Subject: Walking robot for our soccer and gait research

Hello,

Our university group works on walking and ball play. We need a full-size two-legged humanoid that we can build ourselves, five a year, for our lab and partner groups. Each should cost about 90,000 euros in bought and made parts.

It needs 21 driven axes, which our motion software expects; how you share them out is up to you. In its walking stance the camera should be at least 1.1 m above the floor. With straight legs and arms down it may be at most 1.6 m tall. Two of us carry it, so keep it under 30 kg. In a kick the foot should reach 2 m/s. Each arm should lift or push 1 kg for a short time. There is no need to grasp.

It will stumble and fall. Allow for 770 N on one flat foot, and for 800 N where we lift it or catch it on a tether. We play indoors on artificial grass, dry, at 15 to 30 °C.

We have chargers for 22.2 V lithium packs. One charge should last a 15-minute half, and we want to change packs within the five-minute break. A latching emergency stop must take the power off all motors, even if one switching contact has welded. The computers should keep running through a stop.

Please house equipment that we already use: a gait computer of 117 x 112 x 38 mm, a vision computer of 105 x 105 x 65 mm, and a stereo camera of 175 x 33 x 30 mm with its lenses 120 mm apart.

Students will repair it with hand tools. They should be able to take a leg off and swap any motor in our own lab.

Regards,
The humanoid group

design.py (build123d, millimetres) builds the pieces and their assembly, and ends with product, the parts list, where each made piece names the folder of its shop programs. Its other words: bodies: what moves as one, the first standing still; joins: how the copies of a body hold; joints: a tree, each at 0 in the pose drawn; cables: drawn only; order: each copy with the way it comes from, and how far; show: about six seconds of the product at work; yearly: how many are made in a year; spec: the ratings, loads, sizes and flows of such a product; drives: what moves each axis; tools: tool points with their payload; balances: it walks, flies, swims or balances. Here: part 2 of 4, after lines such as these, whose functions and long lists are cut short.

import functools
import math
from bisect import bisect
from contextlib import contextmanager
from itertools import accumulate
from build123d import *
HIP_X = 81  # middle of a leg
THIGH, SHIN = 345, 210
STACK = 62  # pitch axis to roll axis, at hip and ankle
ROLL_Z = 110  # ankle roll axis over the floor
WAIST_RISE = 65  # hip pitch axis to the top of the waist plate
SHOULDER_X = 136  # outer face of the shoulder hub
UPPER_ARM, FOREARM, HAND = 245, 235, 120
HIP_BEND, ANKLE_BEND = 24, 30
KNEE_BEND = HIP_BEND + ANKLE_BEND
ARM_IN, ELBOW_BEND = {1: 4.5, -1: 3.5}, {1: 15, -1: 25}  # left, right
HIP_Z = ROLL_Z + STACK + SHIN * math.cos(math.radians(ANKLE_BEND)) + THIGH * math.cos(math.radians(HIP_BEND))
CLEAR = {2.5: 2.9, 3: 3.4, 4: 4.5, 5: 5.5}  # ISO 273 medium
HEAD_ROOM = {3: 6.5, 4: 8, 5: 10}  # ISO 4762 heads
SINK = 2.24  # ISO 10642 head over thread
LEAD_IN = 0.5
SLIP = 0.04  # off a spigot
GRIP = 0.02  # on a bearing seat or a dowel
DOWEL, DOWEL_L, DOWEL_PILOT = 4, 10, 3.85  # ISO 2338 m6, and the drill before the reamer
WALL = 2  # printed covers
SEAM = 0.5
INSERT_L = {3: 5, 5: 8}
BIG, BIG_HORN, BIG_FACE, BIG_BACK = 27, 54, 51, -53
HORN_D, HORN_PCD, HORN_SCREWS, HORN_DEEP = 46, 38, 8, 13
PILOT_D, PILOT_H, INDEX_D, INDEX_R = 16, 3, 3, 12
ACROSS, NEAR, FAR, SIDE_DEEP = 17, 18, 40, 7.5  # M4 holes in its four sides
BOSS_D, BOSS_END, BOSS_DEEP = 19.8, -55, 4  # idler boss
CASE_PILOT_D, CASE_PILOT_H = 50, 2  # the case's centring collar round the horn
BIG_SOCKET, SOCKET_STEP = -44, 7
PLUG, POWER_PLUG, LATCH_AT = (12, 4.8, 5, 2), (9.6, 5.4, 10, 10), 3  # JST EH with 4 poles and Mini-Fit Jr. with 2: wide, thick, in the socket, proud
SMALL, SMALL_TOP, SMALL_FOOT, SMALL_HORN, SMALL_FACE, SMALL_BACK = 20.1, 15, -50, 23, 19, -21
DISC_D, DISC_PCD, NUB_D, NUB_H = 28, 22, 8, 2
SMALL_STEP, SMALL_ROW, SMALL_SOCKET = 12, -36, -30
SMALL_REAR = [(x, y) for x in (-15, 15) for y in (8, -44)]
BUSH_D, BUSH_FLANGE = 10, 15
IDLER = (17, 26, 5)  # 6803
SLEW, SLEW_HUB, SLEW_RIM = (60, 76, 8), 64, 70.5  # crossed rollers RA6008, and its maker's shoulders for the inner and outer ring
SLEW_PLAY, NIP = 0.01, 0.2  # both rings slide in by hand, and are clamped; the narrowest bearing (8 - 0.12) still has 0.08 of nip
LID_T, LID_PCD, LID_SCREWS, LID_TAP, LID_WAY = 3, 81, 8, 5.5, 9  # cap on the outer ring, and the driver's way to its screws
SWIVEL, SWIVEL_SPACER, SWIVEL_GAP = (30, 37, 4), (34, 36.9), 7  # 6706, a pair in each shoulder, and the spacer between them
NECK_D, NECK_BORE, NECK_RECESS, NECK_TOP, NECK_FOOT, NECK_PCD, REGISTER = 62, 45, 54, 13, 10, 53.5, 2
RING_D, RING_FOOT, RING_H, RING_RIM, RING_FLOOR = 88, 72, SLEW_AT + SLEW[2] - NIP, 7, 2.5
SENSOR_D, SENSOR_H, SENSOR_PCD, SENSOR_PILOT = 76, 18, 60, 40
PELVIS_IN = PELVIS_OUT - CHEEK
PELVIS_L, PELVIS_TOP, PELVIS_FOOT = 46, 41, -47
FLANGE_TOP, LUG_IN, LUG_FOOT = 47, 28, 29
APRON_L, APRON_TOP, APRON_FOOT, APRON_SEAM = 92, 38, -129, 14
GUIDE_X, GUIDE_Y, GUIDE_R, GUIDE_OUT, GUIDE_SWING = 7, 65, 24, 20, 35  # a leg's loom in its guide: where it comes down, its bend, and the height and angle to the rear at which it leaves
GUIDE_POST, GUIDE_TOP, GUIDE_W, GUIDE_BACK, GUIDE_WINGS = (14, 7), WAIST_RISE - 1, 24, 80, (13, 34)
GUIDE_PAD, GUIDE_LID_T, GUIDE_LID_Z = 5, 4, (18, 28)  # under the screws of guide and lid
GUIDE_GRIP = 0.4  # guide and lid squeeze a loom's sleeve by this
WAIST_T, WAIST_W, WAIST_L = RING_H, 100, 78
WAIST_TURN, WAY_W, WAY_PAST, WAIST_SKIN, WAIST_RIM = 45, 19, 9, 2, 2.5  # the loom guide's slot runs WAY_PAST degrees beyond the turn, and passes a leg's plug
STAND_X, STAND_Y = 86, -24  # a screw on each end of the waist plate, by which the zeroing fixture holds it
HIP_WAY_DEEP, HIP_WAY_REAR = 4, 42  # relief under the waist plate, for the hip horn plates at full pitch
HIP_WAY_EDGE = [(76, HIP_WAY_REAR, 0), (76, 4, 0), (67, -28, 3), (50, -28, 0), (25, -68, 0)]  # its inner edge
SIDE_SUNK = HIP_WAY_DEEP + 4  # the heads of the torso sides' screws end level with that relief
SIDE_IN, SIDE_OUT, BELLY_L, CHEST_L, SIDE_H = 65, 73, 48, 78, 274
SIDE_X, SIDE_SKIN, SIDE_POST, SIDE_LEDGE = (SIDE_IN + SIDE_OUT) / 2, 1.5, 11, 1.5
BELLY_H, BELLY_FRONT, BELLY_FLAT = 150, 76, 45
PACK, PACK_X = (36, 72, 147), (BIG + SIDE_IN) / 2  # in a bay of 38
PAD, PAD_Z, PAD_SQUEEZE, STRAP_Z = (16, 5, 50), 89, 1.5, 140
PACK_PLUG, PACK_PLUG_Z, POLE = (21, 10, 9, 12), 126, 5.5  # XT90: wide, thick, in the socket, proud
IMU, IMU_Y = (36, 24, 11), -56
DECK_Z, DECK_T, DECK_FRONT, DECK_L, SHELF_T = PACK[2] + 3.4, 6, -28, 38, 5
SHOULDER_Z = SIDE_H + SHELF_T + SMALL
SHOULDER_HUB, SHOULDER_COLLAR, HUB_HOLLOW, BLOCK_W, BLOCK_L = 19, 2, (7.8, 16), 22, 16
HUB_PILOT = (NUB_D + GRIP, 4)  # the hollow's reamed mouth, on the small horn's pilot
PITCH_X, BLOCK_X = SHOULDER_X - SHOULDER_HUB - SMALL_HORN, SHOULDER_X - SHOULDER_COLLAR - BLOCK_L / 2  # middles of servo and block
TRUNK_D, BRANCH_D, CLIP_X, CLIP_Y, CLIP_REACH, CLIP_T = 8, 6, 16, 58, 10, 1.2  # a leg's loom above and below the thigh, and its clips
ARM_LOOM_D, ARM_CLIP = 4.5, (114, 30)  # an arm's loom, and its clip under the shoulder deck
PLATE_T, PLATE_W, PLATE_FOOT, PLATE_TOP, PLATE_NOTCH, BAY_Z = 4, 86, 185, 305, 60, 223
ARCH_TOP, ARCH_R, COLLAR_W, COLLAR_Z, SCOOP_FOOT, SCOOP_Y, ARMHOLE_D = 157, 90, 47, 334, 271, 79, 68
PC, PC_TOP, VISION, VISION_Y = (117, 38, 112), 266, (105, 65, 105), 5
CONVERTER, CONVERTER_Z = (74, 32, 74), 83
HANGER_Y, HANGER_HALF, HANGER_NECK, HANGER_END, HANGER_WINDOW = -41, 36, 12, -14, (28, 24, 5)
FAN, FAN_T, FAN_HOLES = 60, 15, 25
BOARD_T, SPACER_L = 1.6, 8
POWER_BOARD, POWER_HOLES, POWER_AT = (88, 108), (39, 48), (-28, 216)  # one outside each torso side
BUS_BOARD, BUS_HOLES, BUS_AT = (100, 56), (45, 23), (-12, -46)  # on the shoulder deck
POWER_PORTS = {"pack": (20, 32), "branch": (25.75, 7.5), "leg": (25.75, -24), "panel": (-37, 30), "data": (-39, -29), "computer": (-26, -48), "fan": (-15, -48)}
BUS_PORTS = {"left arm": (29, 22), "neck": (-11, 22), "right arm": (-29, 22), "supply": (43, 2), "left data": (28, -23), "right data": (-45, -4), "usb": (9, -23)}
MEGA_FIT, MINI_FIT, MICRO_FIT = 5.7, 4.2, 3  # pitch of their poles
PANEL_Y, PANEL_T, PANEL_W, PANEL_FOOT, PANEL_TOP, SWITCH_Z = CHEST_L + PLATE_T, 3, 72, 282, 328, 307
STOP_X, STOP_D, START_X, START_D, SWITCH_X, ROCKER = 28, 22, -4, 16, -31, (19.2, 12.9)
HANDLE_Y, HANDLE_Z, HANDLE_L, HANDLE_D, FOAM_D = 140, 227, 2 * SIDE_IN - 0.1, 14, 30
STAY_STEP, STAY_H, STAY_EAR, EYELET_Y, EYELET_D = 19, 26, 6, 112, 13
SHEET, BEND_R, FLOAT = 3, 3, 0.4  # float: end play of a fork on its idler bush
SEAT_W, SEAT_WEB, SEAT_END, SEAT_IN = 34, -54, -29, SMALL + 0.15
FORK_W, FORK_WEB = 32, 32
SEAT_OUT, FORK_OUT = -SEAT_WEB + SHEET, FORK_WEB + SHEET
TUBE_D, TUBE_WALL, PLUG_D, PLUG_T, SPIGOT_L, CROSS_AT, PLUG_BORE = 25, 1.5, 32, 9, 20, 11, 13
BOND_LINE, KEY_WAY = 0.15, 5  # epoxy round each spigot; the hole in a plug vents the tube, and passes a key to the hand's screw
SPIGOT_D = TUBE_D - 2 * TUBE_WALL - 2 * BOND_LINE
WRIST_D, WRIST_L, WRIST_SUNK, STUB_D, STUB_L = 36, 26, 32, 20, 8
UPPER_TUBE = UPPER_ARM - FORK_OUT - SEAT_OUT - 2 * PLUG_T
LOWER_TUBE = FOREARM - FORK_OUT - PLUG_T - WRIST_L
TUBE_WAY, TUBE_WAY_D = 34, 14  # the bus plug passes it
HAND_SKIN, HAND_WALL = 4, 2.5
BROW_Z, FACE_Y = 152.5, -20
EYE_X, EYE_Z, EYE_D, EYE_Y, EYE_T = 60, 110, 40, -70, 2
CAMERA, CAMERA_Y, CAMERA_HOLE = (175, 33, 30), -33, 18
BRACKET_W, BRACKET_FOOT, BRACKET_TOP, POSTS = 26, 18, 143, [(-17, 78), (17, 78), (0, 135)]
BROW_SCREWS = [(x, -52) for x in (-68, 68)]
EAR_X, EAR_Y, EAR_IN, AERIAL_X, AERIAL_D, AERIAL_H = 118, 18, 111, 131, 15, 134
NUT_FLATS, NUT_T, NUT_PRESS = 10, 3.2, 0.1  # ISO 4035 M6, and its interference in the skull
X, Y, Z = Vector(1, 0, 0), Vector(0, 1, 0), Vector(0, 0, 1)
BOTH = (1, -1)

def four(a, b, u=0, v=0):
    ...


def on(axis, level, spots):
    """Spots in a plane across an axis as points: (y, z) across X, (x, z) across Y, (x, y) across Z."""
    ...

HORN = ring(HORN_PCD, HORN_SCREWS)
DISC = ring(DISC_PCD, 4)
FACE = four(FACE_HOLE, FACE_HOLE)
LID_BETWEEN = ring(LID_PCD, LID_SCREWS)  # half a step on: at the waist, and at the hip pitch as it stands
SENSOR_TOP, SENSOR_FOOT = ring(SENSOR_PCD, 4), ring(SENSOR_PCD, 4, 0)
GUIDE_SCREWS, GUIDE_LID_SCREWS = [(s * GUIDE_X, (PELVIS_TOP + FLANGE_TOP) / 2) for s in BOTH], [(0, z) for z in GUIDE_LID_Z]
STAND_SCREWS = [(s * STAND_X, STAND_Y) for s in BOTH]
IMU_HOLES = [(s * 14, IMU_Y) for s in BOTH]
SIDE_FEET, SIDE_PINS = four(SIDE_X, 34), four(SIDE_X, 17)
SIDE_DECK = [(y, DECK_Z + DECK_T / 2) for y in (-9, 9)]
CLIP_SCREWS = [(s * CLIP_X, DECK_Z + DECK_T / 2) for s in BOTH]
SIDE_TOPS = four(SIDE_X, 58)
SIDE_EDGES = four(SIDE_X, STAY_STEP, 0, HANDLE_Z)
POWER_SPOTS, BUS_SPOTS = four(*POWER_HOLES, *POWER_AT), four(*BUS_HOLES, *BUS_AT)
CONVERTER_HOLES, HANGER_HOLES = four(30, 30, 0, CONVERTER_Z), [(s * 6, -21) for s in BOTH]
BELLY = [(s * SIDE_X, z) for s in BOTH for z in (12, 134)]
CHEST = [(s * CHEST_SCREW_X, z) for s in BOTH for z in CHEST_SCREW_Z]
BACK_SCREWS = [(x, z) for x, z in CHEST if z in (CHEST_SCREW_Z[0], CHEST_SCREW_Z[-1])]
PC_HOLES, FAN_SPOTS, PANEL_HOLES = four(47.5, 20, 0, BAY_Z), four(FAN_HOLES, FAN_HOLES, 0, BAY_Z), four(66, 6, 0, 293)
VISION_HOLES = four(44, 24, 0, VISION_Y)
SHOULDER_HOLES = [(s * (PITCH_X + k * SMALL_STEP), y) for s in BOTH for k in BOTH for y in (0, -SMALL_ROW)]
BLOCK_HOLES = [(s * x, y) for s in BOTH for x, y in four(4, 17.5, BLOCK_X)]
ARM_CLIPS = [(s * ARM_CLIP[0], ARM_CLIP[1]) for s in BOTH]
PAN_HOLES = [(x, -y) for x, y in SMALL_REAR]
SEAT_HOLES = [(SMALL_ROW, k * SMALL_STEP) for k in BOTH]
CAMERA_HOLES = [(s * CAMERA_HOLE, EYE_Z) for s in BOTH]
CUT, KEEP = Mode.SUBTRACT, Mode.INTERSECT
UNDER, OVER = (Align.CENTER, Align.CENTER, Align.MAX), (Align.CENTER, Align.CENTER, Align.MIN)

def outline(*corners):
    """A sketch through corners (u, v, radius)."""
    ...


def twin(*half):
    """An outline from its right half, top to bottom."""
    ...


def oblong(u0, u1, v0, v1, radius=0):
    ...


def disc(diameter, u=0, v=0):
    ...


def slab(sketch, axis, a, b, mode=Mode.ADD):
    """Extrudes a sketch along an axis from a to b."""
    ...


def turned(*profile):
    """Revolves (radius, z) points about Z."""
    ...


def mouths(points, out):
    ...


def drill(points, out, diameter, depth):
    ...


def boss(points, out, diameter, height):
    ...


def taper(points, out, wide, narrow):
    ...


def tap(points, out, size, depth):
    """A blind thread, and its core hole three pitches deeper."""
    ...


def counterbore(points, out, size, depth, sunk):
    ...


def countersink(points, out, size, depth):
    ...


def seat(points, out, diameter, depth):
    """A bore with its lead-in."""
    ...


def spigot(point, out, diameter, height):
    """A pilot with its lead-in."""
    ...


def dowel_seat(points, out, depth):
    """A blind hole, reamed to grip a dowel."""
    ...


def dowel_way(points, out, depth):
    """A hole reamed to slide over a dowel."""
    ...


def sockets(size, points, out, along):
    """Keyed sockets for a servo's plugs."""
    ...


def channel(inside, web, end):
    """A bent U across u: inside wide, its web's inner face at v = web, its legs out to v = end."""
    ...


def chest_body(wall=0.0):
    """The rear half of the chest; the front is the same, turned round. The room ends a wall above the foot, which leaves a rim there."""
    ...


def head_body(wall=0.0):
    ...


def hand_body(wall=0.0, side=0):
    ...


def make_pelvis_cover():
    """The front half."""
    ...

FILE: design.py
def make_rear_pelvis_cover():
    """Drawn as the front half; its slots are open, so that it slides on over guide and looms"""
    wide, deep = GUIDE_POST[0] + SEAM, GUIDE_POST[1] + SEAM
    with BuildPart() as part:
        add(make_pelvis_cover())
        slab(oblong(-wide, wide, -GUIDE_Y - deep, 10, 3), Z, GUIDE_WINGS[1], APRON_TOP, CUT)
        slab(oblong(5 - APRON_L, 0, GUIDE_OUT - 5.5, GUIDE_OUT + 5.5, 5), X, -40, 40, CUT)
    return part.part


def guide_plane(side):
    """The plane in which a leg's loom bends from downward to outward; its origin is the corner of that bend."""
    swing = math.radians(GUIDE_SWING)
    out = Vector(side * math.cos(swing), math.sin(swing), 0)
    return Plane((side * GUIDE_X, GUIDE_Y, GUIDE_OUT), x_dir=out, z_dir=out.cross(Z))


def guide_half(mode):
    """Post and wings round the two looms' channels; KEEP leaves what lies ahead of the looms, CUT what lies behind."""
    (wide, deep), slope = GUIDE_POST, math.tan(math.radians(GUIDE_SWING))
    slab(oblong(-wide, wide, GUIDE_Y - deep, GUIDE_Y + deep, 5), Z, GUIDE_WINGS[1], GUIDE_TOP)
    slab(twin((4, GUIDE_Y + deep, 0), (wide + 1, GUIDE_BACK, 2), (GUIDE_W, GUIDE_BACK, 0), (GUIDE_W, GUIDE_Y + 3, 2), (wide - 2, GUIDE_Y - deep, 0)), Z, *GUIDE_WINGS)
    for s in BOTH:
        plane = guide_plane(s)
        top = Vector(s * GUIDE_X, GUIDE_Y, GUIDE_TOP)
        revolve(Pos(plane.origin + Z * GUIDE_R) * disc(TRUNK_D), Axis(plane.from_local_coords((GUIDE_R, GUIDE_R)), plane.z_dir), 100, mode=CUT)
        drill([top], Z, TRUNK_D - GUIDE_GRIP, GUIDE_TOP - GUIDE_OUT - GUIDE_R)
        taper([top], Z, TRUNK_D + 2, TRUNK_D - GUIDE_GRIP)
    slab(twin((GUIDE_X, GUIDE_Y, 0), (GUIDE_X + GUIDE_R, GUIDE_Y + GUIDE_R * slope, 0), (GUIDE_X + GUIDE_R, 0, 0)), Z, 0, WAIST_RISE, mode)


def make_loom_guide():
    """Holds both leg looms on the pelvis, from inside the waist plate's slot to behind the hips, so that each loop bends for one joint only"""
    face, half = GUIDE_Y - GUIDE_POST[1], GUIDE_POST[0] - 2
    with BuildPart() as part:
        guide_half(KEEP)
        slab(oblong(-half, half, LUG_FOOT - 3, FLANGE_TOP + 2, 2), Y, PELVIS_L, face + 2)
        slab(oblong(0.3 - PELVIS_IN, PELVIS_IN - 0.3, LUG_FOOT - 3, LUG_FOOT - 0.3), Y, PELVIS_L - 3, PELVIS_L)  # a tongue between the pelvis sides
        counterbore(on(Y, GUIDE_Y, GUIDE_SCREWS), Y, 3, GUIDE_Y - PELVIS_L, GUIDE_Y - PELVIS_L - GUIDE_PAD)
        drill(on(Y, GUIDE_Y, GUIDE_LID_SCREWS), Y, 4, GUIDE_POST[1])
    return part.part


def make_loom_guide_lid():
    """Closes the guide round the looms once they are laid"""
    deep = GUIDE_POST[1]
    with BuildPart() as part:
        guide_half(CUT)
        counterbore(on(Y, GUIDE_Y + deep, GUIDE_LID_SCREWS), Y, 3, deep, deep - GUIDE_LID_T)
    return part.part


# ================================================================ torso
def make_waist_plate():
    """Houses the waist bearing on the face of the waist servo."""
    rail_in, rail_out, wide, long = SIDE_IN - 1.5, SIDE_OUT + 1.5, WAIST_W - WAIST_RIM, WAIST_L - WAIST_RIM
    with BuildPart() as part:
        slab(twin((47, WAIST_L, 20), (WAIST_W, 44, 14), (WAIST_W, -44, 14), (47, -WAIST_L, 20)), Z, -WAIST_T, 0)
        seat([Z * -WAIST_T], -Z, SLEW[1] + SLEW_PLAY, SLEW[2] - NIP)
        drill([Z * -WAIST_T], -Z, SLEW_RIM, WAIST_T - RING_FLOOR)
        seat([Z * -RING_FLOOR], -Z, CASE_PILOT_D, RING_FLOOR)
        countersink(on(Z, -RING_FLOOR, FACE), -Z, 3, RING_FLOOR)
        tap(on(Z, -WAIST_T, LID_BETWEEN), -Z, 2.5, LID_TAP)
        side = [  # pockets between ribs
            [(45, -24, 6), (rail_in, -24, 6), (rail_in, 24, 6), (45, 24, 6)],
            [(rail_out, -57, 6), (wide, -42.5, 12), (wide, STAND_Y - 4, 6), (rail_out, STAND_Y - 4, 6)],
            [(rail_out, STAND_Y + 4, 6), (wide, STAND_Y + 4, 6), (wide, 42.5, 12), (rail_out, 57, 6)],
            [(32, 28, 8), (rail_in, 28, 6), (rail_in, 64, 6), (46, long, 18), (32, long, 6)],
            [(17, -long, 6), (46, -long, 18), (rail_in, -64, 6), (rail_in, -28, 6), (37, -28, 6), (17, -43, 6)],
        ]
        for s in BOTH:
            for corners in side:
                slab(outline(*[(s * x, y, r) for x, y, r in corners[::s]]), Z, -WAIST_T, -WAIST_SKIN, CUT)
        slab(oblong(-11, 11, -long, -43, 6), Z, -WAIST_T, -WAIST_SKIN, CUT)
        slab(oblong(-29, 29, 43, long, 6), Z, -WAIST_T, -WAIST_SKIN, CUT)
        with BuildSketch(Plane.XY.offset(-WAIST_T)):  # the hip horn plates pass here at every turn of the waist
            add(oblong(-WAIST_W, WAIST_W, -WAIST_L, HIP_WAY_REAR))
            add(twin(*HIP_WAY_EDGE), mode=CUT)
        extrude(amount=HIP_WAY_DEEP, mode=CUT)
        tap(on(Z, 0, IMU_HOLES), Z, 3, 7)
        drill(on(Z, 0, STAND_SCREWS), Z, 4, WAIST_T)
        counterbore(on(Z, -WAIST_T, SIDE_FEET), -Z, 4, WAIST_T, SIDE_SUNK)
        dowel_seat(on(Z, 0, SIDE_PINS), Z, DOWEL_L / 2)
        with BuildSketch():  # the plate turns round the loom guide
            with BuildLine(mode=Mode.PRIVATE):
                arc = CenterArc((0, 0), GUIDE_Y, 90 - WAIST_TURN - WAY_PAST, 2 * (WAIST_TURN + WAY_PAST))
            SlotArc(arc, WAY_W)
        extrude(amount=-WAIST_T, mode=CUT)
    return part.part


def make_torso_side():
    """Drawn for the left; turned round it is the right."""
    flare, post, edge, right = BELLY_H + 5, CHEST_L - SIDE_POST, BELLY_L - 4, lambda spots: [p for p in spots if p[0] > 0]
    with BuildPart() as part:
        slab(twin((CHEST_L, SIDE_H, 2), (CHEST_L, flare + 8, 4), (BELLY_L, flare, 6), (BELLY_L, 0, 0)), X, SIDE_IN, SIDE_OUT)
        slab(oblong(-CHEST_L, CHEST_L, DECK_Z, flare + 9), X, SIDE_IN, SIDE_IN + SIDE_LEDGE, CUT)  # the cell deck slides in on this ledge
        slab(twin((edge, 77, 6), (edge, 24, 6), (edge - 10, 14, 6)), X, SIDE_IN, SIDE_OUT - SIDE_SKIN, CUT)  # pockets and windows
        slab(twin((edge - 12, 146, 6), (edge - 8, 128, 0), (edge, 120, 6), (edge, 80, 6)), X, SIDE_IN, SIDE_OUT - SIDE_SKIN, CUT)
        for s in BOTH:
            slab(outline(*[(s * y, z, 6) for y, z in [(4, 180), (19, 166), (56, 166), (post, 177), (post, SIDE_H - 14), (4, SIDE_H - 14)][::s]]), X, SIDE_IN, SIDE_OUT, CUT)
            tap(on(Y, s * BELLY_L, right(BELLY)), s * Y, 5, 7)
            drill(on(Y, s * CHEST_L, right(SIDE_EDGES)), s * Y, 4, SIDE_POST)
            drill(on(X, SIDE_OUT, [(s * y, z) for y, z in POWER_SPOTS]), X, 3, SIDE_OUT - SIDE_IN)
        tap(on(Z, 0, right(SIDE_FEET)), -Z, 4, 9.5)
        dowel_way(on(Z, 0, right(SIDE_PINS)), -Z, DOWEL_L / 2 + 1)
        drill(on(Z, 0, right(SIDE_PINS)), -Z, DOWEL_PILOT, DOWEL_L / 2 + 2)
        tap(on(Z, SIDE_H, right(SIDE_TOPS)), Z, 4, 8.5)
        countersink(on(X, SIDE_OUT, SIDE_DECK), X, 3, SIDE_OUT - SIDE_IN)
    return part.part


def make_cell_deck():
    """Roofs the cells, and carries the vision computer and the converter"""
    half = SIDE_IN + SIDE_LEDGE - 0.1
    with BuildPart() as part:
        slab(oblong(-half, half, DECK_FRONT, DECK_L), Z, DECK_Z, DECK_Z + DECK_T)
        chamfer(part.edges().filter_by(Axis.Z), 1)
        for x, _ in CLIP_SCREWS:  # lugs that hang the leg looms over their guide
            slab(oblong(x - 4.5, x + 4.5, DECK_L, CLIP_Y), Z, DECK_Z, DECK_Z + DECK_T)
        fillet([e for e in part.edges().filter_by(Axis.Z) if abs(e.center().Y - DECK_L) < 0.01 and abs(e.center().X) < BIG], 5)
        slab(oblong(-38, 38, HANGER_END, 29, 8), Z, DECK_Z, DECK_Z + DECK_T, CUT)
        countersink(on(Z, DECK_Z, VISION_HOLES), -Z, 3, DECK_T)
        drill(on(Z, DECK_Z, HANGER_HOLES), -Z, 3, DECK_T)
        for s in BOTH:
            tap(on(X, s * half, SIDE_DECK), s * X, 3, 11)
        tap(on(Y, CLIP_Y, CLIP_SCREWS), Y, 3, 6.5)
    return part.part


def make_converter_hanger():
    """Hangs from the cell deck, in front of the packs"""
    half, back, under, (wide, high, corner) = HANGER_HALF, HANGER_Y + SHEET, DECK_Z - SHEET, HANGER_WINDOW
    with BuildPart() as part:
        slab(outline((HANGER_Y, CONVERTER_Z - half, 0), (back, CONVERTER_Z - half, 0), (back, under, BEND_R), (HANGER_END, under, 0), (HANGER_END, DECK_Z, 0), (HANGER_Y, DECK_Z, BEND_R + SHEET)), X, -half, half)
        slab(twin((HANGER_NECK, DECK_Z, 0), (HANGER_NECK, CONVERTER_Z + half, 0), (half, CONVERTER_Z + half, 0), (half, CONVERTER_Z - half, 0)), Y, HANGER_Y, HANGER_END, KEEP)
        slab(oblong(-wide, wide, CONVERTER_Z - high, CONVERTER_Z + high, corner), Y, HANGER_Y, back, CUT)
        drill(on(Y, HANGER_Y, CONVERTER_HOLES), -Y, 3, SHEET)
        drill(on(Z, DECK_Z, HANGER_HOLES), Z, CLEAR[3], SHEET)
    return part.part


def make_cell_pad():
    """Foam on a door, which squeezes a pack only as the door is screwed shut"""
    face = PACK[1] / 2 - PAD_SQUEEZE
    with BuildPart() as part:
        slab(oblong(-PAD[0] / 2, PAD[0] / 2, PAD_Z - PAD[2] / 2, PAD_Z + PAD[2] / 2, 3), Y, face, face + PAD[1])
    return part.part


def make_shoulder_deck():
    """Carries the shoulders, the neck servo and the bus board"""
    wing, top, front = SHOULDER_X - SHOULDER_COLLAR, SIDE_H + SHELF_T, BUS_AT[1] - BUS_BOARD[1] / 2
    with BuildPart() as part:
        slab(twin((20, 52, 6), (28, 64, 6), (SIDE_OUT + 2, 64, 4), (SIDE_OUT + 4, 43, 8), (PITCH_X + 18, 43, 4), (wing, BLOCK_W + 2, 3), (wing, -BLOCK_W - 2, 3), (SIDE_OUT + 4, -BLOCK_W - 2, 10), (SIDE_OUT + 2, -64, 4), (60, front, 4)), Z, SIDE_H, top)
        for s in BOTH:
            slab(oblong(s * 24, s * 62, -14, 54, 8), Z, SIDE_H, top, CUT)
            slab(oblong(s * (PITCH_X - 14), s * (PITCH_X + 14), 7, 29, 6), Z, SIDE_H, top, CUT)
        slab(oblong(-51, 27, front + 7, -25, 8), Z, SIDE_H, top, CUT)  # air from between the computers
        slab(oblong(39, 63, front - 10, -25, 5), Z, SIDE_H, top, CUT)  # open, for the leads of gait computer and converter
        slab(oblong(-15, 15, -SMALL_SOCKET - 8, -SMALL_SOCKET + 7, 3), Z, SIDE_H, top, CUT)
        drill([Z * SIDE_H], -Z, BUSH_FLANGE + 1, SHELF_T)
        drill(on(Z, SIDE_H, SIDE_TOPS), -Z, CLEAR[4], SHELF_T)
        drill(on(Z, SIDE_H, SHOULDER_HOLES + PAN_HOLES), -Z, CLEAR[2.5], SHELF_T)
        drill(on(Z, SIDE_H, BUS_SPOTS + ARM_CLIPS), -Z, 3, SHELF_T)
        countersink(on(Z, SIDE_H, BLOCK_HOLES), -Z, 3, SHELF_T)
    return part.part


def make_shoulder_block():
    """Holds the two bearings that carry an arm; drawn for the left, about the shoulder's axis"""
    a, b = BLOCK_X - BLOCK_L / 2, BLOCK_X + BLOCK_L / 2
    with BuildPart() as part:
        slab(twin((BLOCK_W, BLOCK_W, BLOCK_W - 1), (BLOCK_W, -SMALL, 1)), X, a, b)
        drill([X * b], X, SWIVEL[1] - 2, BLOCK_L)
        seat([X * b], X, SWIVEL[1] - GRIP, 2 * SWIVEL[2] + SWIVEL_GAP)
        tap(on(Z, -SMALL, [p for p in BLOCK_HOLES if p[0] > 0]), -Z, 3, 6)
    return part.part


def make_bearing_spacer():
    """Stands between the outer rings of a shoulder's bearings"""
    return sleeve(*SWIVEL_SPACER, SWIVEL_GAP)


def shoulder_hub_profile():
    """From the horn at z = 0 out to the servo seat."""
    fit, collar, end = (SWIVEL[0] - SLEW_PLAY) / 2, SWIVEL[0] / 2 + 1, SHOULDER_HUB
    return [(fit - LEAD_IN, 0), (fit, LEAD_IN), (fit, end - SHOULDER_COLLAR), (collar, end - SHOULDER_COLLAR), (collar, end), (NUB_D / 2, end), (NUB_D / 2, end + NUB_H - LEAD_IN), (NUB_D / 2 - LEAD_IN, end + NUB_H)]


def make_shoulder_hub():
    """Runs in the shoulder block, centres the horn by its pilot and passes only torque to it"""
    profile = shoulder_hub_profile()
    with BuildPart() as part:
        turned(*profile, (0, profile[-1][1]), (0, 0))
        drill([Z * 0], -Z, *HUB_HOLLOW)
        seat([Z * 0], -Z, *HUB_PILOT)
        drill(on(Z, 0, DISC), -Z, CLEAR[2.5], SHOULDER_HUB)
    return part.part


def make_chest_plate():
    """One in front for the gait computer, one behind for fan and switch panel"""
    notch, a, b = BAY_Z + FAN / 2 + 6, CHEST_L, CHEST_L + PLATE_T
    with BuildPart() as part:
        slab(outline((-PLATE_W, PLATE_FOOT, 6), (PLATE_W, PLATE_FOOT, 6), (PLATE_W, PLATE_TOP, 6), (PLATE_NOTCH, PLATE_TOP, 4), (PLATE_NOTCH, notch, 8), (-PLATE_NOTCH, notch, 8), (-PLATE_NOTCH, PLATE_TOP, 4), (-PLATE_W, PLATE_TOP, 6)), Y, a, b)
        slab(disc(FAN - 3, 0, BAY_Z), Y, a, b, CUT)
        for s in BOTH:
            slab(oblong(s * 32, s * 43, BAY_Z - 30, BAY_Z + 29, 5), Y, a, b, CUT)
            slab(oblong(s * 52, s * 63, BAY_Z - 30, BAY_Z + 29, 5), Y, a, b, CUT)
        drill(on(Y, b, SIDE_EDGES), Y, CLEAR[4], PLATE_T)
        drill(on(Y, b, PC_HOLES), Y, CLEAR[3], PLATE_T)
        drill(on(Y, b, CHEST + PANEL_HOLES + FAN_SPOTS), Y, 3, PLATE_T)
    return part.part


def make_switch_panel():
    """Stays on the frame, so that no lead ties the back shell"""
    face = PANEL_Y + PANEL_T
    with BuildPart() as part:
        slab(twin((COLLAR_W + 2, PANEL_TOP, 4), (COLLAR_W + 2, PLATE_TOP, 3), (PANEL_W, PLATE_TOP, 3), (PANEL_W, PANEL_FOOT, 3)), Y, PANEL_Y, face)
        drill([Vector(STOP_X, face, SWITCH_Z)], Y, STOP_D + 0.3, PANEL_T)  # IEC 60947-5-1 holes
        drill([Vector(START_X, face, SWITCH_Z)], Y, START_D + 0.2, PANEL_T)
        slab(oblong(SWITCH_X - ROCKER[0] / 2, SWITCH_X + ROCKER[0] / 2, SWITCH_Z - ROCKER[1] / 2, SWITCH_Z + ROCKER[1] / 2), Y, PANEL_Y, face, CUT)
        drill(on(Y, face, PANEL_HOLES), Y, CLEAR[3], PANEL_T)
    return part.part


def make_handle_stay():
    """Bolts through the chest plate into a torso side, and has an eye for the tether; about its middle height"""
    foot, ear, tip, thick = PANEL_Y, PANEL_Y + STAY_EAR, HANDLE_Y + 8, SIDE_OUT - SIDE_IN
    half = [(foot, STAY_STEP + 6, 0), (ear, STAY_STEP + 6, 1), (ear, STAY_H / 2, 2), (EYELET_Y + 6, STAY_H / 2, 20), (tip, 8, 7)]
    with BuildPart() as part:
        slab(outline(*[(y, -z, r) for y, z, r in half], *half[::-1]), X, SIDE_IN, SIDE_OUT)
        drill([Vector(SIDE_OUT, EYELET_Y, 0)], X, EYELET_D, thick)
        countersink([Vector(SIDE_OUT, HANDLE_Y, 0)], X, 5, thick)
        drill(on(Y, ear, [(SIDE_X, s * STAY_STEP) for s in BOTH]), Y, CLEAR[4], STAY_EAR)
    return part.part


def make_handle_bar():
    """Carries the robot by hand, and in its foam takes a fall on the back"""
    with BuildPart() as part:
        slab(disc(HANDLE_D), Z, -HANDLE_L / 2, HANDLE_L / 2)
        for s in BOTH:
            tap([Z * s * HANDLE_L / 2], s * Z, 5, 14)
    return part.part


def belly_outline(grow=0.0):
    return twin((BELLY_FLAT + grow, BELLY_FRONT + grow, 14), (SIDE_OUT + grow, BELLY_L + 9 + grow, 6), (SIDE_OUT + grow, BELLY_L - 60 * (grow != 0), 0))


def make_belly_cover():
    """The rear door of the cell bay; the front one is the same piece."""
    rest = PACK[1] / 2 - PAD_SQUEEZE + PAD[1]
    with BuildPart() as part:
        slab(belly_outline(), Z, SEAM, BELLY_H)
        with BuildPart(mode=Mode.PRIVATE) as room:
            slab(twin((BELLY_FLAT - 0.6, BELLY_FRONT - WALL, 12), (SIDE_OUT - WALL, BELLY_L + 7.9, 4), (SIDE_OUT - WALL, BELLY_L - 1, 0)), Z, 0, BELLY_H)
            for x, z in BELLY:
                slab(oblong(x - 5.5, x + 5.5, z - 6, z + 6), Y, 0, BELLY_FRONT, CUT)
        add(room.part, mode=CUT)
        for s in BOTH:  # a rib and its face for each pad
            slab(oblong(s * PACK_X - 1.25, s * PACK_X + 1.25, rest, BELLY_FRONT - 3), Z, PAD_Z - PAD[2] / 2, PAD_Z + PAD[2] / 2)
            slab(oblong(s * PACK_X - PAD[0] / 2, s * PACK_X + PAD[0] / 2, rest, rest + WALL), Z, PAD_Z - PAD[2] / 2, PAD_Z + PAD[2] / 2)
        drill(on(Y, BELLY_L, BELLY), -Y, CLEAR[3], 20)
        drill(on(Y, BELLY_L + 4, BELLY), -Y, 6, 20)
    return part.part

def chest_shell(panel, floor, screwed):
    """Half the chest, drawn as the rear half, with a flat panel sunk below the collar."""
    back = CHEST_L + PLATE_T
    with BuildPart() as part:
        add(chest_body())
        with BuildPart(mode=Mode.PRIVATE) as room:
            add(chest_body(WALL))
            slab(panel(WALL), Y, floor - WALL, 120, CUT)
            with mouths(on(Y, back, screwed), Y):
                Cylinder(5.5, 30, align=OVER, mode=CUT)
        add(room.part, mode=CUT)
        slab(panel(0), Y, floor, 120, CUT)
        slab(oblong(-COLLAR_W, COLLAR_W, COLLAR_Z, 400, 5), Y, -5, 120, CUT)
        with BuildPart(mode=Mode.PRIVATE) as arch:
            slab(disc(2 * ARCH_R, 0, ARCH_TOP - ARCH_R), Y, -5, 120)
            slab(oblong(-SIDE_OUT - 2, SIDE_OUT + 2, 0, 200), Y, -5, 120, KEEP)
        add(arch.part, mode=CUT)
        slab(belly_outline(1.5), Z, 100, BELLY_H + 1, CUT)
        for s in BOTH:
            slab(disc(ARMHOLE_D, 0, SHOULDER_Z), X, s * 120, s * 150, CUT)
        drill(on(Y, back, screwed), -Y, CLEAR[3], 30)
        drill(on(Y, back + 4, screwed), -Y, HEAD_ROOM[3], 30)
    return part.part


def make_chest_shell():
    with BuildPart() as part:
        add(chest_shell(lambda g: twin((COLLAR_W + 5 + g, 400, 0), (COLLAR_W + 1 + g, SCOOP_FOOT - g, COLLAR_W - 3 + g)), SCOOP_Y, CHEST))
        with BuildPart(mode=Mode.PRIVATE) as eyelets:  # two half-round openings, which let air in
            slab(disc(27, 0, 292), Y, SCOOP_Y - 5, SCOOP_Y + 1)
            slab(oblong(-4, 4, 270, 320), Y, SCOOP_Y - 5, SCOOP_Y + 1, CUT)
        add(eyelets.part, mode=CUT)
    return part.part


def make_back_shell():
    """Comes off by four screws, once the handle bar is out, and bares the fuses and plugs"""
    window = lambda g: twin((COLLAR_W - 1 + g, 400, 0), (COLLAR_W - 1 + g, PANEL_FOOT + 4 - g, 6 + g))
    with BuildPart() as part:
        add(chest_shell(window, PANEL_Y + PANEL_T + SEAM + WALL, BACK_SCREWS))
        slab(window(0), Y, PANEL_Y, 120, CUT)  # round the switches
        slab(oblong(-SIDE_OUT - 3, SIDE_OUT + 3, 0, BELLY_H + 2, 3), Y, BELLY_L - 2, 120, CUT)  # lets the cell door out
        with BuildPart(mode=Mode.PRIVATE) as duct:  # the fan draws only outside air
            slab(disc(FAN + 3, 0, BAY_Z), Y, PANEL_Y + 1.5, 120)
            slab(disc(FAN, 0, BAY_Z), Y, PANEL_Y, 120, CUT)
            add(chest_body(WALL / 2), mode=KEEP)
        add(duct.part)
        for k in range(-3, 4):  # vents
            half = round(math.sqrt((FAN / 2 - 1) ** 2 - (7 * abs(k) + 2) ** 2))
            slab(oblong(-half, half, BAY_Z + 7 * k - 2.25, BAY_Z + 7 * k + 2.25, 2), Y, 90, 110, CUT)
        for s in BOTH:
            slab(oblong(s * (SIDE_IN - 1), s * (SIDE_OUT + 1), HANDLE_Z - STAY_H / 2 - 1, HANDLE_Z + STAY_H / 2 + 1, 1), Y, PANEL_Y, 110, CUT)
    return part.part


def board(size, holes, pegs=(), small_pegs=()):
    with BuildPart() as part:
        slab(oblong(-size[0] / 2, size[0] / 2, -size[1] / 2, size[1] / 2), Z, 0, BOARD_T)
        drill(on(Z, BOARD_T, four(*holes)), Z, 3.2, BOARD_T)
        for spots, diameter in ((pegs, 3), (small_pegs, 1)):
            if spots:
                drill(on(Z, BOARD_T, spots), Z, diameter, BOARD_T)
    return part.part


def make_power_board():
    """With the peg holes of its Mini-Fit and Mega-Fit sockets"""
    return board(POWER_BOARD, POWER_HOLES, [(u + 10.05, v + s * span) for (u, v), span in ((POWER_PORTS["leg"], 3.5 * MINI_FIT), (POWER_PORTS["branch"], 1.5 * MEGA_FIT)) for s in BOTH])


def make_bus_board():
    """With the peg holes of its three Micro-Fit sockets"""
    return board(BUS_BOARD, BUS_HOLES, small_pegs=[(u + s * 2.5 * MICRO_FIT, v - 2.44) for u, v in (BUS_PORTS[chain] for chain in ("left arm", "neck", "right arm")) for s in BOTH])


# ================================================================ arms and neck
def make_servo_seat():
    """Holds a small servo by its foot; drawn about that servo's axis."""
    with BuildPart() as part:
        slab(channel(2 * SEAT_IN, SEAT_WEB, SEAT_END), Z, -SEAT_W / 2, SEAT_W / 2)
        slab(oblong(-70, SEAT_END, -SEAT_W / 2, SEAT_W / 2, 4), X, -30, 30, KEEP)
        drill(on(Y, SEAT_WEB, DISC), Y, CLEAR[2.5], SHEET)
        drill([Y * SEAT_WEB], Y, NUB_D + 0.2, SHEET)
        drill(on(X, SEAT_IN + SHEET, SEAT_HOLES), X, CLEAR[2.5], 2 * (SEAT_IN + SHEET))
    return part.part


def make_servo_fork():
    """Grips a small servo's horn at +z and turns on the idler bush at -z."""
    out, back = SMALL_HORN + SHEET, SMALL_HORN + FLOAT + SHEET
    with BuildPart() as part:
        extrude(Plane((FORK_W / 2, 0, -FLOAT / 2), x_dir=Z, z_dir=-X) * channel(2 * SMALL_HORN + FLOAT, FORK_WEB, -FORK_W / 2), amount=FORK_W, dir=-X)
        with BuildPart(mode=Mode.PRIVATE) as nose:
            slab(disc(FORK_W), Z, -back, out)
            slab(oblong(-FORK_W / 2, FORK_W / 2, 0, FORK_OUT), Z, -back, out)
        add(nose.part, mode=KEEP)
        drill(on(Z, out, DISC), Z, CLEAR[2.5], SHEET)
        drill([Z * out], Z, NUB_D + 0.2, SHEET)
        slab(oblong(-NUB_D / 2 - 0.1, NUB_D / 2 + 0.1, -FORK_W, 0), Z, SMALL_HORN, out, CUT)
        drill([Z * -back], -Z, BUSH_D, SHEET)
        drill(on(Y, FORK_OUT, DISC), Y, CLEAR[2.5], SHEET)
        drill([Y * FORK_OUT], Y, NUB_D + 0.2, SHEET)
    return part.part


def idler_bush_profile():
    """From the servo's boss at z = 0 outward."""
    fit, neck = (BUSH_D - 0.06) / 2, SHEET + 2 * FLOAT
    return [(fit - 0.3, 0), (fit, 0.3), (fit, neck), (BUSH_FLANGE / 2, neck), (BUSH_FLANGE / 2, neck + 1.5), (BUSH_FLANGE / 2 - LEAD_IN, neck + 2)]


def make_idler_bush():
    profile = idler_bush_profile()
    with BuildPart() as part:
        turned(*profile, (0, profile[-1][1]), (0, 0))
        countersink([Z * profile[-1][1]], Z, 3, profile[-1][1])
    return part.part


def spigot_profile(top):
    """The part of a plug or wrist that enters a tube whose end is at z = top."""
    return [(SPIGOT_D / 2 - 1, top - SPIGOT_L), (SPIGOT_D / 2, top - SPIGOT_L + 1), (SPIGOT_D / 2, top)]


def tube_plug_profile():
    return [*spigot_profile(-PLUG_T), (PLUG_D / 2 - 2, -PLUG_T), (PLUG_D / 2, 2 - PLUG_T), (PLUG_D / 2, 0), (NUB_D / 2, 0), (NUB_D / 2, NUB_H - LEAD_IN), (NUB_D / 2 - LEAD_IN, NUB_H)]


def make_tube_plug():
    profile = tube_plug_profile()
    with BuildPart() as part:
        turned(*profile, (0, NUB_H), (0, profile[0][1]))
        drill([Z * profile[0][1]], -Z, PLUG_BORE, SPIGOT_L)
        drill([Z * NUB_H], Z, KEY_WAY, NUB_H + PLUG_T)
        tap(on(Z, 0, DISC), Z, 2.5, 5)
        drill([Vector(0, SPIGOT_D / 2, -PLUG_T - CROSS_AT)], Y, 3, SPIGOT_D)
    return part.part


def wrist_profile():
    """From the hand's face at z = 0 back into the tube."""
    return [*spigot_profile(-WRIST_L), (WRIST_D / 2 - 3, -WRIST_L), (WRIST_D / 2 - 1, 4 - WRIST_L), (WRIST_D / 2, -LEAD_IN), (WRIST_D / 2 - LEAD_IN, 0)]


def make_wrist():
    profile = wrist_profile()
    with BuildPart() as part:
        turned(*profile, (0, 0), (0, profile[0][1]))
        seat([Z * 0], Z, STUB_D, STUB_L)
        counterbore([Z * profile[0][1]], -Z, 5, -profile[0][1], WRIST_SUNK)
        drill([Vector(0, SPIGOT_D / 2, -WRIST_L - CROSS_AT)], Y, 3, SPIGOT_D)
    return part.part


def arm_tube(length):
    slab(disc(TUBE_D), Z, -length, 0)
    slab(disc(TUBE_D - 2 * TUBE_WALL), Z, -length, 0, CUT)
    drill(on(Y, TUBE_D / 2, [(0, -CROSS_AT), (0, CROSS_AT - length)]), Y, CLEAR[3], TUBE_D)


def make_upper_arm_tube():
    with BuildPart() as part:
        arm_tube(UPPER_TUBE)
        drill(on(Y, TUBE_D / 2, [(0, -TUBE_WAY), (0, TUBE_WAY - UPPER_TUBE)]), Y, TUBE_WAY_D, TUBE_D / 2)
    return part.part


def make_forearm_tube():
    with BuildPart() as part:
        arm_tube(LOWER_TUBE)
    return part.part


def make_hand_core():
    """Stiffens the silicone tip, which is moulded over it"""
    with BuildPart() as part:
        add(hand_body(HAND_SKIN))
        slab(disc(60), Z, 0, 5, CUT)
        with BuildPart(mode=Mode.PRIVATE) as room:
            add(hand_body(HAND_SKIN + HAND_WALL))
            slab(disc(60), Z, -5, 5, CUT)
        add(room.part, mode=CUT)
        spigot(Z * 0, Z, STUB_D - 0.4, STUB_L)
        drill([Z * STUB_L], Z, 6, STUB_L + 6)  # takes the insert, and lets the powder out
    return part.part


def make_hand_tip():
    with BuildPart() as part:
        add(hand_body())
        add(hand_body(HAND_SKIN), mode=CUT)
    return part.part


# ================================================================ head
def make_head_bracket():
    """Stands on the neck fork, and carries camera and skull"""
    base, back = FORK_OUT + SHEET, CAMERA_Y + SHEET
    with BuildPart() as part:
        slab(outline((BRACKET_FOOT, FORK_OUT, 0), (BRACKET_FOOT, base, 0), (back, base, BEND_R), (back, BRACKET_TOP, 0), (CAMERA_Y, BRACKET_TOP, 0), (CAMERA_Y, FORK_OUT, BEND_R + SHEET)), X, -BRACKET_W, BRACKET_W)
        drill(on(Z, base, DISC), Z, 2.5, SHEET)
        drill(on(Y, back, CAMERA_HOLES + POSTS), Y, CLEAR[3], SHEET)
    return part.part


def face_zone(grow):
    """All that belongs to the face: below the brow and ahead of the cheeks."""
    return outline((-120, 0, 0), (FACE_Y + grow, 0, 0), (FACE_Y + grow, BROW_Z + grow, 22 + grow), (-120, BROW_Z + grow, 0))


def ear(side):
    """The face that an antenna's nut bears on, looking inward."""
    return Plane((side * EAR_IN, EAR_Y, EYE_Z), x_dir=Y, z_dir=-side * X)


def make_skull():
    with BuildPart() as part:
        add(head_body())
        with BuildPart(mode=Mode.PRIVATE) as room:
            add(head_body(WALL))
            for x, z in POSTS:
                slab(disc(11, x, z), Y, CAMERA_Y + SHEET, 120, CUT)
                slab(oblong(x - 1.25, x + 1.25, z, 0 if z < EYE_Z else 220), Y, 25, 120, CUT)
            for x, y in BROW_SCREWS:
                slab(disc(12, x, y), Z, BROW_Z - 1, 220, CUT)
            for s in BOTH:
                slab(disc(20, EAR_Y, EYE_Z), X, s * (EAR_IN - NUT_T), s * 130, CUT)
        add(room.part, mode=CUT)
        for s in BOTH:
            slab(disc(16, EAR_Y, EYE_Z), X, s * (EAR_IN + 1), s * EAR_X)
            drill([Vector(s * EAR_X, EAR_Y, EYE_Z)], s * X, 6.4, EAR_X - EAR_IN)
            with BuildSketch(ear(s)):  # traps the antenna's nut, so that it needs no spanner
                RegularPolygon((NUT_FLATS - NUT_PRESS) / 2, 6, major_radius=False)
            extrude(amount=NUT_T, mode=CUT)
        with BuildPart(mode=Mode.PRIVATE) as front:
            slab(face_zone(SEAM / 2), X, -130, 130)
            slab(oblong(-20 - 6, 20 + 6, 70, 145), Y, CAMERA_Y, 0, CUT)
        add(front.part, mode=CUT)
        slab(twin((12, 35, 5), (12, 21, 2), (BRACKET_W + 2, 21, 3), (BRACKET_W + 2, -40, 0)), Z, 0, 50, CUT)  # neck and cable way
        drill(on(Y, CAMERA_Y + SHEET, POSTS), -Y, 4, INSERT_L[3] + 3)
        drill(on(Z, BROW_Z, BROW_SCREWS), -Z, CLEAR[3], 50)
        drill(on(Z, BROW_Z + 4, BROW_SCREWS), -Z, HEAD_ROOM[3], 50)
    return part.part


def make_face():
    eyes = [(s * EYE_X, EYE_Z) for s in BOTH]
    with BuildPart() as part:
        add(head_body())
        with BuildPart(mode=Mode.PRIVATE) as room:
            add(head_body(WALL))
            for x, z in eyes:
                slab(disc(EYE_D + 5, x, z), Y, -120, EYE_Y + 3, CUT)
            for x, y in BROW_SCREWS:
                slab(oblong(x - 6, x + 6, -120, y + 6, 5), Z, BROW_Z - 10, BROW_Z + 1, CUT)
        add(room.part, mode=CUT)
        slab(face_zone(-SEAM / 2), X, -130, 130, KEEP)
        boss(on(Z, BROW_Z - 1, BROW_SCREWS), Z, 9, 1 + SEAM / 2)
        drill(on(Y, EYE_Y, eyes), Y, EYE_D, 30)
        drill(on(Y, EYE_Y, eyes), -Y, EYE_D - 6, 4)
        slab(oblong(-BRACKET_W - 2, BRACKET_W + 2, CAMERA_Y - 2, 0, 3), Z, 0, 50, CUT)
        drill(on(Z, BROW_Z + SEAM / 2, BROW_SCREWS), Z, 4, INSERT_L[3] + 3)
    return part.part


def make_eye_window():
    with BuildPart() as part:
        slab(disc(EYE_D - 0.4), Z, 0, EYE_T)
    return part.part


# ================================================================ bought units
BIG_SIDES = [(s * ACROSS, k * z) for s in BOTH for k in BOTH for z in (NEAR, FAR)]
SMALL_SIDES = [(y, k * SMALL_STEP) for y in (0, SMALL_ROW) for k in BOTH]
TAPPED = {  # points, the way out, thread, depth
    "Leg servo": [*[(on(axis, s * BIG, BIG_SIDES), s * axis, 4, SIDE_DEEP) for axis in (X, Y) for s in BOTH], (on(Z, BIG_FACE, FACE), Z, 3, 6.5), ([Z * (BOSS_END + BOSS_DEEP)], -Z, 5, 10)],
    "Leg servo horn": [(on(Z, BIG_HORN, HORN), Z, 3, 8)],
    "Arm servo": [*[(on(X, s * SMALL, SMALL_SIDES), s * X, 2.5, 6) for s in BOTH], (on(Z, SMALL_BACK, SMALL_REAR), -Z, 2.5, 6), ([Z * -SMALL_HORN], -Z, 3, 7)],
    "Arm servo horn": [(on(Z, SMALL_HORN, DISC), Z, 2.5, 4.5)],
    "Foot sensor": [(on(Z, SENSOR_H, SENSOR_TOP), Z, 4, 7.5), (on(Z, 0, SENSOR_FOOT), -Z, 4, 7.5)],
    "Gait computer": [(on(Y, -CHEST_L, PC_HOLES), -Y, 3, 6)],
    "Vision computer": [(on(Z, DECK_Z + DECK_T, VISION_HOLES), -Z, 3, 7.5)],
    "Stereo camera": [(on(Y, CAMERA_Y, CAMERA_HOLES), Y, 3, 6.5)],
}


def tapped(unit):
    for points, out, size, depth in TAPPED[unit]:
        drill(points, out, size, depth)


def make_leg_servo():
    with BuildPart() as part:
        slab(oblong(-BIG, BIG, -BIG, BIG), Z, BIG_BACK, BIG_FACE)
        chamfer(part.edges().filter_by(Axis.Z), 3)
        boss([Z * BIG_BACK], -Z, BOSS_D, BIG_BACK - BOSS_END)
        drill([Z * BOSS_END], -Z, IDLER[0] + 0.02, BOSS_DEEP)
        spigot(Z * BIG_FACE, Z, CASE_PILOT_D - GRIP, CASE_PILOT_H)
        drill([Z * BIG_HORN], Z, HORN_D + 0.06, HORN_DEEP)
        sockets(POWER_PLUG, [Vector(BIG, SOCKET_STEP, BIG_SOCKET)], X, Y)
        sockets(PLUG, [Vector(BIG, -SOCKET_STEP, BIG_SOCKET)], X, Y)
        tapped("Leg servo")
    return part.part


def make_leg_servo_horn():
    with BuildPart() as part:
        slab(disc(HORN_D), Z, BIG_HORN - HORN_DEEP, BIG_HORN)
        spigot(Z * BIG_HORN, Z, PILOT_D - SLIP, PILOT_H)
        spigot(Vector(INDEX_R, 0, BIG_HORN), Z, INDEX_D, PILOT_H)
        tapped("Leg servo horn")
    return part.part


def make_arm_servo():
    with BuildPart() as part:
        slab(twin((SMALL, SMALL_TOP, 8), (SMALL, SMALL_FOOT, 2)), Z, SMALL_BACK, SMALL_FACE)
        boss([Z * SMALL_BACK], -Z, BUSH_FLANGE, SMALL_HORN + SMALL_BACK)
        drill([Z * SMALL_FACE], Z, 12.06, 8)
        sockets(PLUG, on(Z, SMALL_BACK, [(s * SOCKET_STEP, SMALL_SOCKET) for s in BOTH]), -Z, X)
        tapped("Arm servo")
    return part.part


def make_arm_servo_horn():
    with BuildPart() as part:
        slab(disc(DISC_D), Z, SMALL_FACE + 0.1, SMALL_HORN)
        slab(disc(12), Z, SMALL_FACE - 8, SMALL_FACE + 0.1)
        spigot(Z * SMALL_HORN, Z, NUB_D, NUB_H)
        tapped("Arm servo horn")
    return part.part


def servo_plug(size):
    wide, thick, deep, proud = size
    with BuildPart() as part:
        Box(wide, thick - 1, deep, align=UNDER)
        with Locations((0, 0.5)):
            Box(3, thick, deep, align=UNDER)
        key = thick / 2 + 0.5
        slab(outline((key, -LATCH_AT, 0), (key, -LATCH_AT - 1.7, 0), (key + 0.4, -LATCH_AT, 0)), X, -1.5, 1.5)  # its catch
        Box(wide + 0.6, thick, proud, align=OVER)
    return part.part


def make_bus_plug():
    return servo_plug(PLUG)


def make_power_plug():
    return servo_plug(POWER_PLUG)


def sleeve(bore, outside, length):
    with BuildPart() as part:
        turned((bore / 2, 0), (outside / 2, 0), (outside / 2, length), (bore / 2, length))
    return part.part


def race(sizes, outer):
    """One ring of a bearing; balls or rollers, cage and seals are left out"""
    bore, outside, width = sizes
    split = bore + (outside - bore) * (0.32 if bore < 20 else 0.45)
    return sleeve(split + 0.06, outside, width) if outer else sleeve(bore, split, width)


def make_foot_sensor():
    with BuildPart() as part:
        slab(disc(SENSOR_D), Z, 0, SENSOR_H)
        spigot(Z * SENSOR_H, Z, SENSOR_PILOT - SLIP, REGISTER)
        tapped("Foot sensor")
    return part.part


def make_inertial_unit():
    with BuildPart() as part:
        slab(oblong(-IMU[0] / 2, IMU[0] / 2, IMU_Y - IMU[1] / 2, IMU_Y + IMU[1] / 2, 2), Z, 0, IMU[2])
        drill(on(Z, 0, IMU_HOLES), -Z, 3.2, IMU[2])
    return part.part


def pack_plug_outline(level, grow=0.0):
    """An XT90's section, keyed by two bevels."""
    u, v = PACK_PLUG[0] / 2 + grow, PACK_PLUG[1] / 2
    return outline(*[(a, level + b, 0) for a, b in ((-u, -v), (u - 2.5, -v), (u, 2.5 - v), (u, v - 2.5), (u - 2.5, v), (-u, v))])


def make_cell_pack():
    with BuildPart() as part:
        slab(oblong(-PACK[0] / 2, PACK[0] / 2, -PACK[1] / 2, PACK[1] / 2, 3), Z, 0, PACK[2])
        slab(pack_plug_outline(PACK_PLUG_Z), Y, PACK[1] / 2 - PACK_PLUG[2], PACK[1] / 2, CUT)
    return part.part


def make_pull_strap():
    """A finger loop, its two ends stuck on a pack's rear face above the plug, clear of the leg looms' sweep"""
    face, band = PACK[1] / 2, (STRAP_Z - 6, STRAP_Z + 6)
    with BuildPart() as part:
        slab(oblong(-10, 10, face - 20, face + 18, 9), Z, *band)
        slab(oblong(-9, 9, face - 21, face + 17, 8), Z, *band, CUT)
        slab(oblong(-15, 15, 0, face), Z, *band, CUT)
        slab(oblong(-15, 15, face, face + 1), Z, *band)
    return part.part


def make_pack_plug():
    with BuildPart() as part:
        slab(pack_plug_outline(0, GRIP), Z, -PACK_PLUG[2], PACK_PLUG[3])
        drill(on(Z, PACK_PLUG[3], [(s * POLE, 0) for s in BOTH]), Z, 5, sum(PACK_PLUG[2:]))
    return part.part


def make_gait_computer():
    with BuildPart() as part:
        slab(oblong(-PC[0] / 2, PC[0] / 2, PC_TOP - PC[2], PC_TOP, 10), Y, -CHEST_L, PC[1] - CHEST_L)
        tapped("Gait computer")
    return part.part


def make_vision_computer():
    foot = DECK_Z + DECK_T
    with BuildPart() as part:
        slab(oblong(-VISION[0] / 2, VISION[0] / 2, foot, foot + VISION[2], 4), Y, VISION_Y - VISION[1] / 2, VISION_Y + VISION[1] / 2)
        tapped("Vision computer")
    return part.part


def make_converter():
    half, top = CONVERTER[0] / 2, HANGER_Y - CONVERTER[1]
    with BuildPart() as part:
        slab(oblong(-half, half, CONVERTER_Z - half, CONVERTER_Z + half, 4), Y, HANGER_Y - 5, HANGER_Y)
        slab(oblong(13 - half, half - 13, CONVERTER_Z - half, CONVERTER_Z + half, 2), Y, top, HANGER_Y)
        for x in range(-18, 19, 6):
            slab(oblong(x - 1.5, x + 1.5, CONVERTER_Z - half, CONVERTER_Z + half), Y, top, top + 8, CUT)
        drill(on(Y, HANGER_Y, CONVERTER_HOLES), Y, CLEAR[3], 5)
    return part.part


def make_fan():
    with BuildPart() as part:
        slab(oblong(-FAN / 2, FAN / 2, -FAN / 2, FAN / 2, 3), Z, 0, FAN_T)
        drill([Z * FAN_T], Z, FAN - 3, FAN_T)
        boss([Z * 0], Z, 22, FAN_T - 1)
        with PolarLocations(0, 4):
            Box(FAN - 2, 3, 2, align=OVER)
        countersink(on(Z, FAN_T, four(FAN_HOLES, FAN_HOLES)), Z, 3, FAN_T)
    return part.part


def make_stereo_camera():
    with BuildPart() as part:
        slab(twin((CAMERA[0] / 2, CAMERA_Y, 3), (CAMERA[0] / 2, CAMERA_Y - CAMERA[1], 12)), Z, EYE_Z - CAMERA[2] / 2, EYE_Z + CAMERA[2] / 2)
        drill(on(Y, CAMERA_Y - CAMERA[1], [(s * EYE_X, EYE_Z) for s in BOTH]), -Y, 18, 2)
        tapped("Stereo camera")
    return part.part


def make_antenna():
    """Upright from its hinge, with the threaded stud along -x."""
    reach = AERIAL_X - EAR_X
    with BuildPart() as part:
        turned((0, -7), (6, -7), (6, 9), (5, 9.5), (6, 10), (6, 24), (AERIAL_D / 2, 28), (AERIAL_D / 2 - 0.5, AERIAL_H), (0, AERIAL_H))
        fillet(part.edges().group_by(Axis.Z)[-1], 5)
        boss([Z * 0], -X, 11, reach)
        boss([X * -reach], -X, 6, 12)
    return part.part


def make_stop_button():
    with BuildPart() as part:
        turned((0, -30), (STOP_D / 2 - 1, -30), (STOP_D / 2 - 1, -12), (STOP_D / 2, -12), (STOP_D / 2, 0), (14, 0), (14, 4), (9, 4), (9, 11), (16, 11), (16, 17), (12, 21), (0, 22))
    return part.part


def make_start_button():
    with BuildPart() as part:
        turned((0, -24), (START_D / 2 - 1, -24), (START_D / 2 - 1, -12), (START_D / 2, -12), (START_D / 2, 0), (9, 0), (9, 4), (6.5, 4), (6.5, 5.5), (0, 5.5))
    return part.part


def make_main_switch():
    half = ROCKER[0] / 2
    with BuildPart() as part:
        Box(*ROCKER, 14, align=UNDER)
        Box(21, 15, 2, align=OVER)
        slab(twin((half, -PANEL_T, 0), (half + 0.5, -PANEL_T - 0.01, 0), (half, -PANEL_T - 6, 0)), Y, -3, 3)
        slab(outline((-8, 2, 0), (8, 2, 0), (8, 5, 0), (-8, 3, 0)), Y, -5, 5)
    return part.part


def screw(kind, size, length):
    """ISO 4762 cap, ISO 7380 button or ISO 10642 flat head, with its hexagon socket."""
    r, tip = size / 2, 0.12 * size
    wide, high = {"Cap": {2.5: (4.5, 2.5), 3: (5.5, 3), 4: (7, 4), 5: (8.5, 5)}, "Button": {3: (5.7, 1.65), 4: (7.6, 2.2)}, "Flat": {size: (SINK * size, 0)}}[kind][size]
    head = {"Cap": [(r, 0), (wide / 2, 0), (wide / 2, 0.9 * high), (0.45 * wide, high)], "Button": [(r, 0), (wide / 2, 0), (wide / 2, 0.15 * high), (0.42 * wide, 0.6 * high), (0.27 * wide, high)], "Flat": [(r, r - wide / 2), (wide / 2, 0)]}[kind]
    with BuildPart() as part:
        turned((0, -length), (r - tip, -length), (r, tip - length), *head, (0, high))
        with BuildSketch(Plane.XY.offset(high)):
            RegularPolygon(size * (0.4 if kind == "Cap" else 0.31), 6, major_radius=False)
        extrude(amount=-0.4 * size, mode=CUT)
    return part.part


def make_antenna_nut():
    with BuildPart() as part:
        with BuildSketch():
            RegularPolygon(NUT_FLATS / 2, 6, major_radius=False)
            Circle(3, mode=CUT)
        extrude(amount=NUT_T)
    return part.part


def make_stop_button_nut():
    return sleeve(STOP_D, 28, 5)


def make_start_button_nut():
    return sleeve(START_D, 20, 4)


def make_handle_grip():
    return sleeve(HANDLE_D, FOAM_D, 2 * SIDE_IN - 2)


def make_dowel():
    r = DOWEL / 2
    with BuildPart() as part:
        turned((0, 0), (r - 0.4, 0), (r, 0.4), (r, DOWEL_L - 0.4), (r - 0.4, DOWEL_L), (0, DOWEL_L))
    return part.part


def make_door_bush():
    """Steel, M5 outside and M3 inside"""
    return sleeve(3, 5, 6)


def make_tube_grommet():
    """About the outer face of the tube. It is split, so that it goes round a loom that is already laid; the cut is left out"""
    neck = TUBE_WAY_D / 2
    with BuildPart() as part:
        turned((neck - 0.5, -5.6), (neck + 0.5, -4.5), (neck, -4.5), (neck, 0), (neck + 1, 0), (neck + 1, 1), (neck - 0.3, 1), (neck - 1.2, -1), (neck - 1.2, -3.5))
    return part.part


def p_clip(diameter):
    """About its screw; the loom runs along z."""
    middle = diameter / 2 + CLIP_T
    with BuildPart() as part:
        slab(oblong(-CLIP_REACH, 4.5, 0, 2 * CLIP_T), Z, -4.5, 4.5)
        slab(disc(2 * middle - 0.1, -CLIP_REACH, middle), Z, -4.5, 4.5)
        slab(disc(diameter, -CLIP_REACH, middle), Z, -4.5, 4.5, CUT)
        drill([Y * 0], -Y, 4.2, 2 * CLIP_T)
    return part.part


def make_cable_clip():
    return p_clip(TRUNK_D)


def make_small_cable_clip():
    return p_clip(BRANCH_D)


def make_arm_cable_clip():
    return p_clip(ARM_LOOM_D)


def make_spacer():
    """Screws into the frame by its stud, and takes the board's screw."""
    with BuildPart() as part:
        with BuildSketch():
            RegularPolygon(2.5, 6, major_radius=False)
        extrude(amount=SPACER_L)
        boss([Z * 0], -Z, 3, SHELF_T)
        drill([Z * SPACER_L], Z, 3, 6)
    return part.part


def insert(size):
    with BuildPart() as part:
        Cylinder((size + 1) / 2, INSERT_L[size], align=UNDER)
        drill([Z * 0], Z, size, INSERT_L[size])
    return part.part


def make_insert_m3():
    return insert(3)


def make_insert_m5():
    return insert(5)


# ================================================================ links in the pose
SIDE = {1: "left", -1: "right"}
PELVIS = Pos(0, 0, HIP_Z)
TORSO = PELVIS * Pos(0, 0, WAIST_RISE)
TILT_Z = SIDE_H + SHELF_T - SMALL_BACK + SMALL_HORN + SEAT_OUT
HEAD = TORSO * Pos(0, 0, TILT_Z)
HIP = {s: PELVIS * Pos(s * HIP_X, 0, 0) * Rot(-HIP_BEND, 0, 0) for s in BOTH}
ROLL = {s: HIP[s] * Pos(0, 0, -STACK) for s in BOTH}
KNEE = {s: HIP[s] * Pos(0, 0, -THIGH) for s in BOTH}
SHANK = {s: KNEE[s] * Rot(KNEE_BEND, 0, 0) for s in BOTH}
ANKLE = {s: SHANK[s] * Pos(0, 0, -SHIN) * Rot(-ANKLE_BEND, 0, 0) for s in BOTH}
HEEL_AXIS = {s: ANKLE[s] * Pos(0, 0, -STACK) for s in BOTH}
FOOT = {s: HEEL_AXIS[s] * Pos(0, 0, -ROLL_Z) for s in BOTH}
SHOULDER = {s: TORSO * Pos(s * (SHOULDER_X + SEAT_OUT), 0, SHOULDER_Z) for s in BOTH}
ARM = {s: SHOULDER[s] * Rot(0, s * ARM_IN[s], 0) for s in BOTH}
ELBOW = {s: ARM[s] * Pos(0, 0, -UPPER_ARM) * Rot(-ELBOW_BEND[s], 0, 0) for s in BOTH}
FACING = {1: Rot(0, 0, 0), -1: Rot(0, 0, 180)}
LINK_ORDER = ["hip", "yoke", "thigh", "shin", "ankle", "foot", "torso", "shoulder", "upper arm", "forearm", "neck", "head"]

# ================================================================ copies, in the order of assembly
# Screws that go into metal take medium threadlocker, but for those of the cell doors, the back shell and the handle bar; those of the foot covers have a dry nylon patch, as threadlocker cracks ABS
PLACES, BODIES, JOINS, ORDER, JOINTS, DRIVES, PORTS = {}, {"pelvis": []}, [], [], [], [], {}
BENCH = [ORDER]


def aim(origin, z, x):
    return Plane(origin, x_dir=x, z_dir=z).location


def spot(frame, point=(0, 0, 0)):
    return [round(v, 3) for v in (frame * Pos(point)).position]


def way(frame, direction):
    return [round(v, 6) for v in ((frame * Pos(direction)).position - frame.position).normalized()]


def copy(piece, body, place):
    PLACES.setdefault(piece, []).append(place)
    name = f"{piece}-{len(PLACES[piece])}"
    BODIES.setdefault(body, []).append(name)
    return name
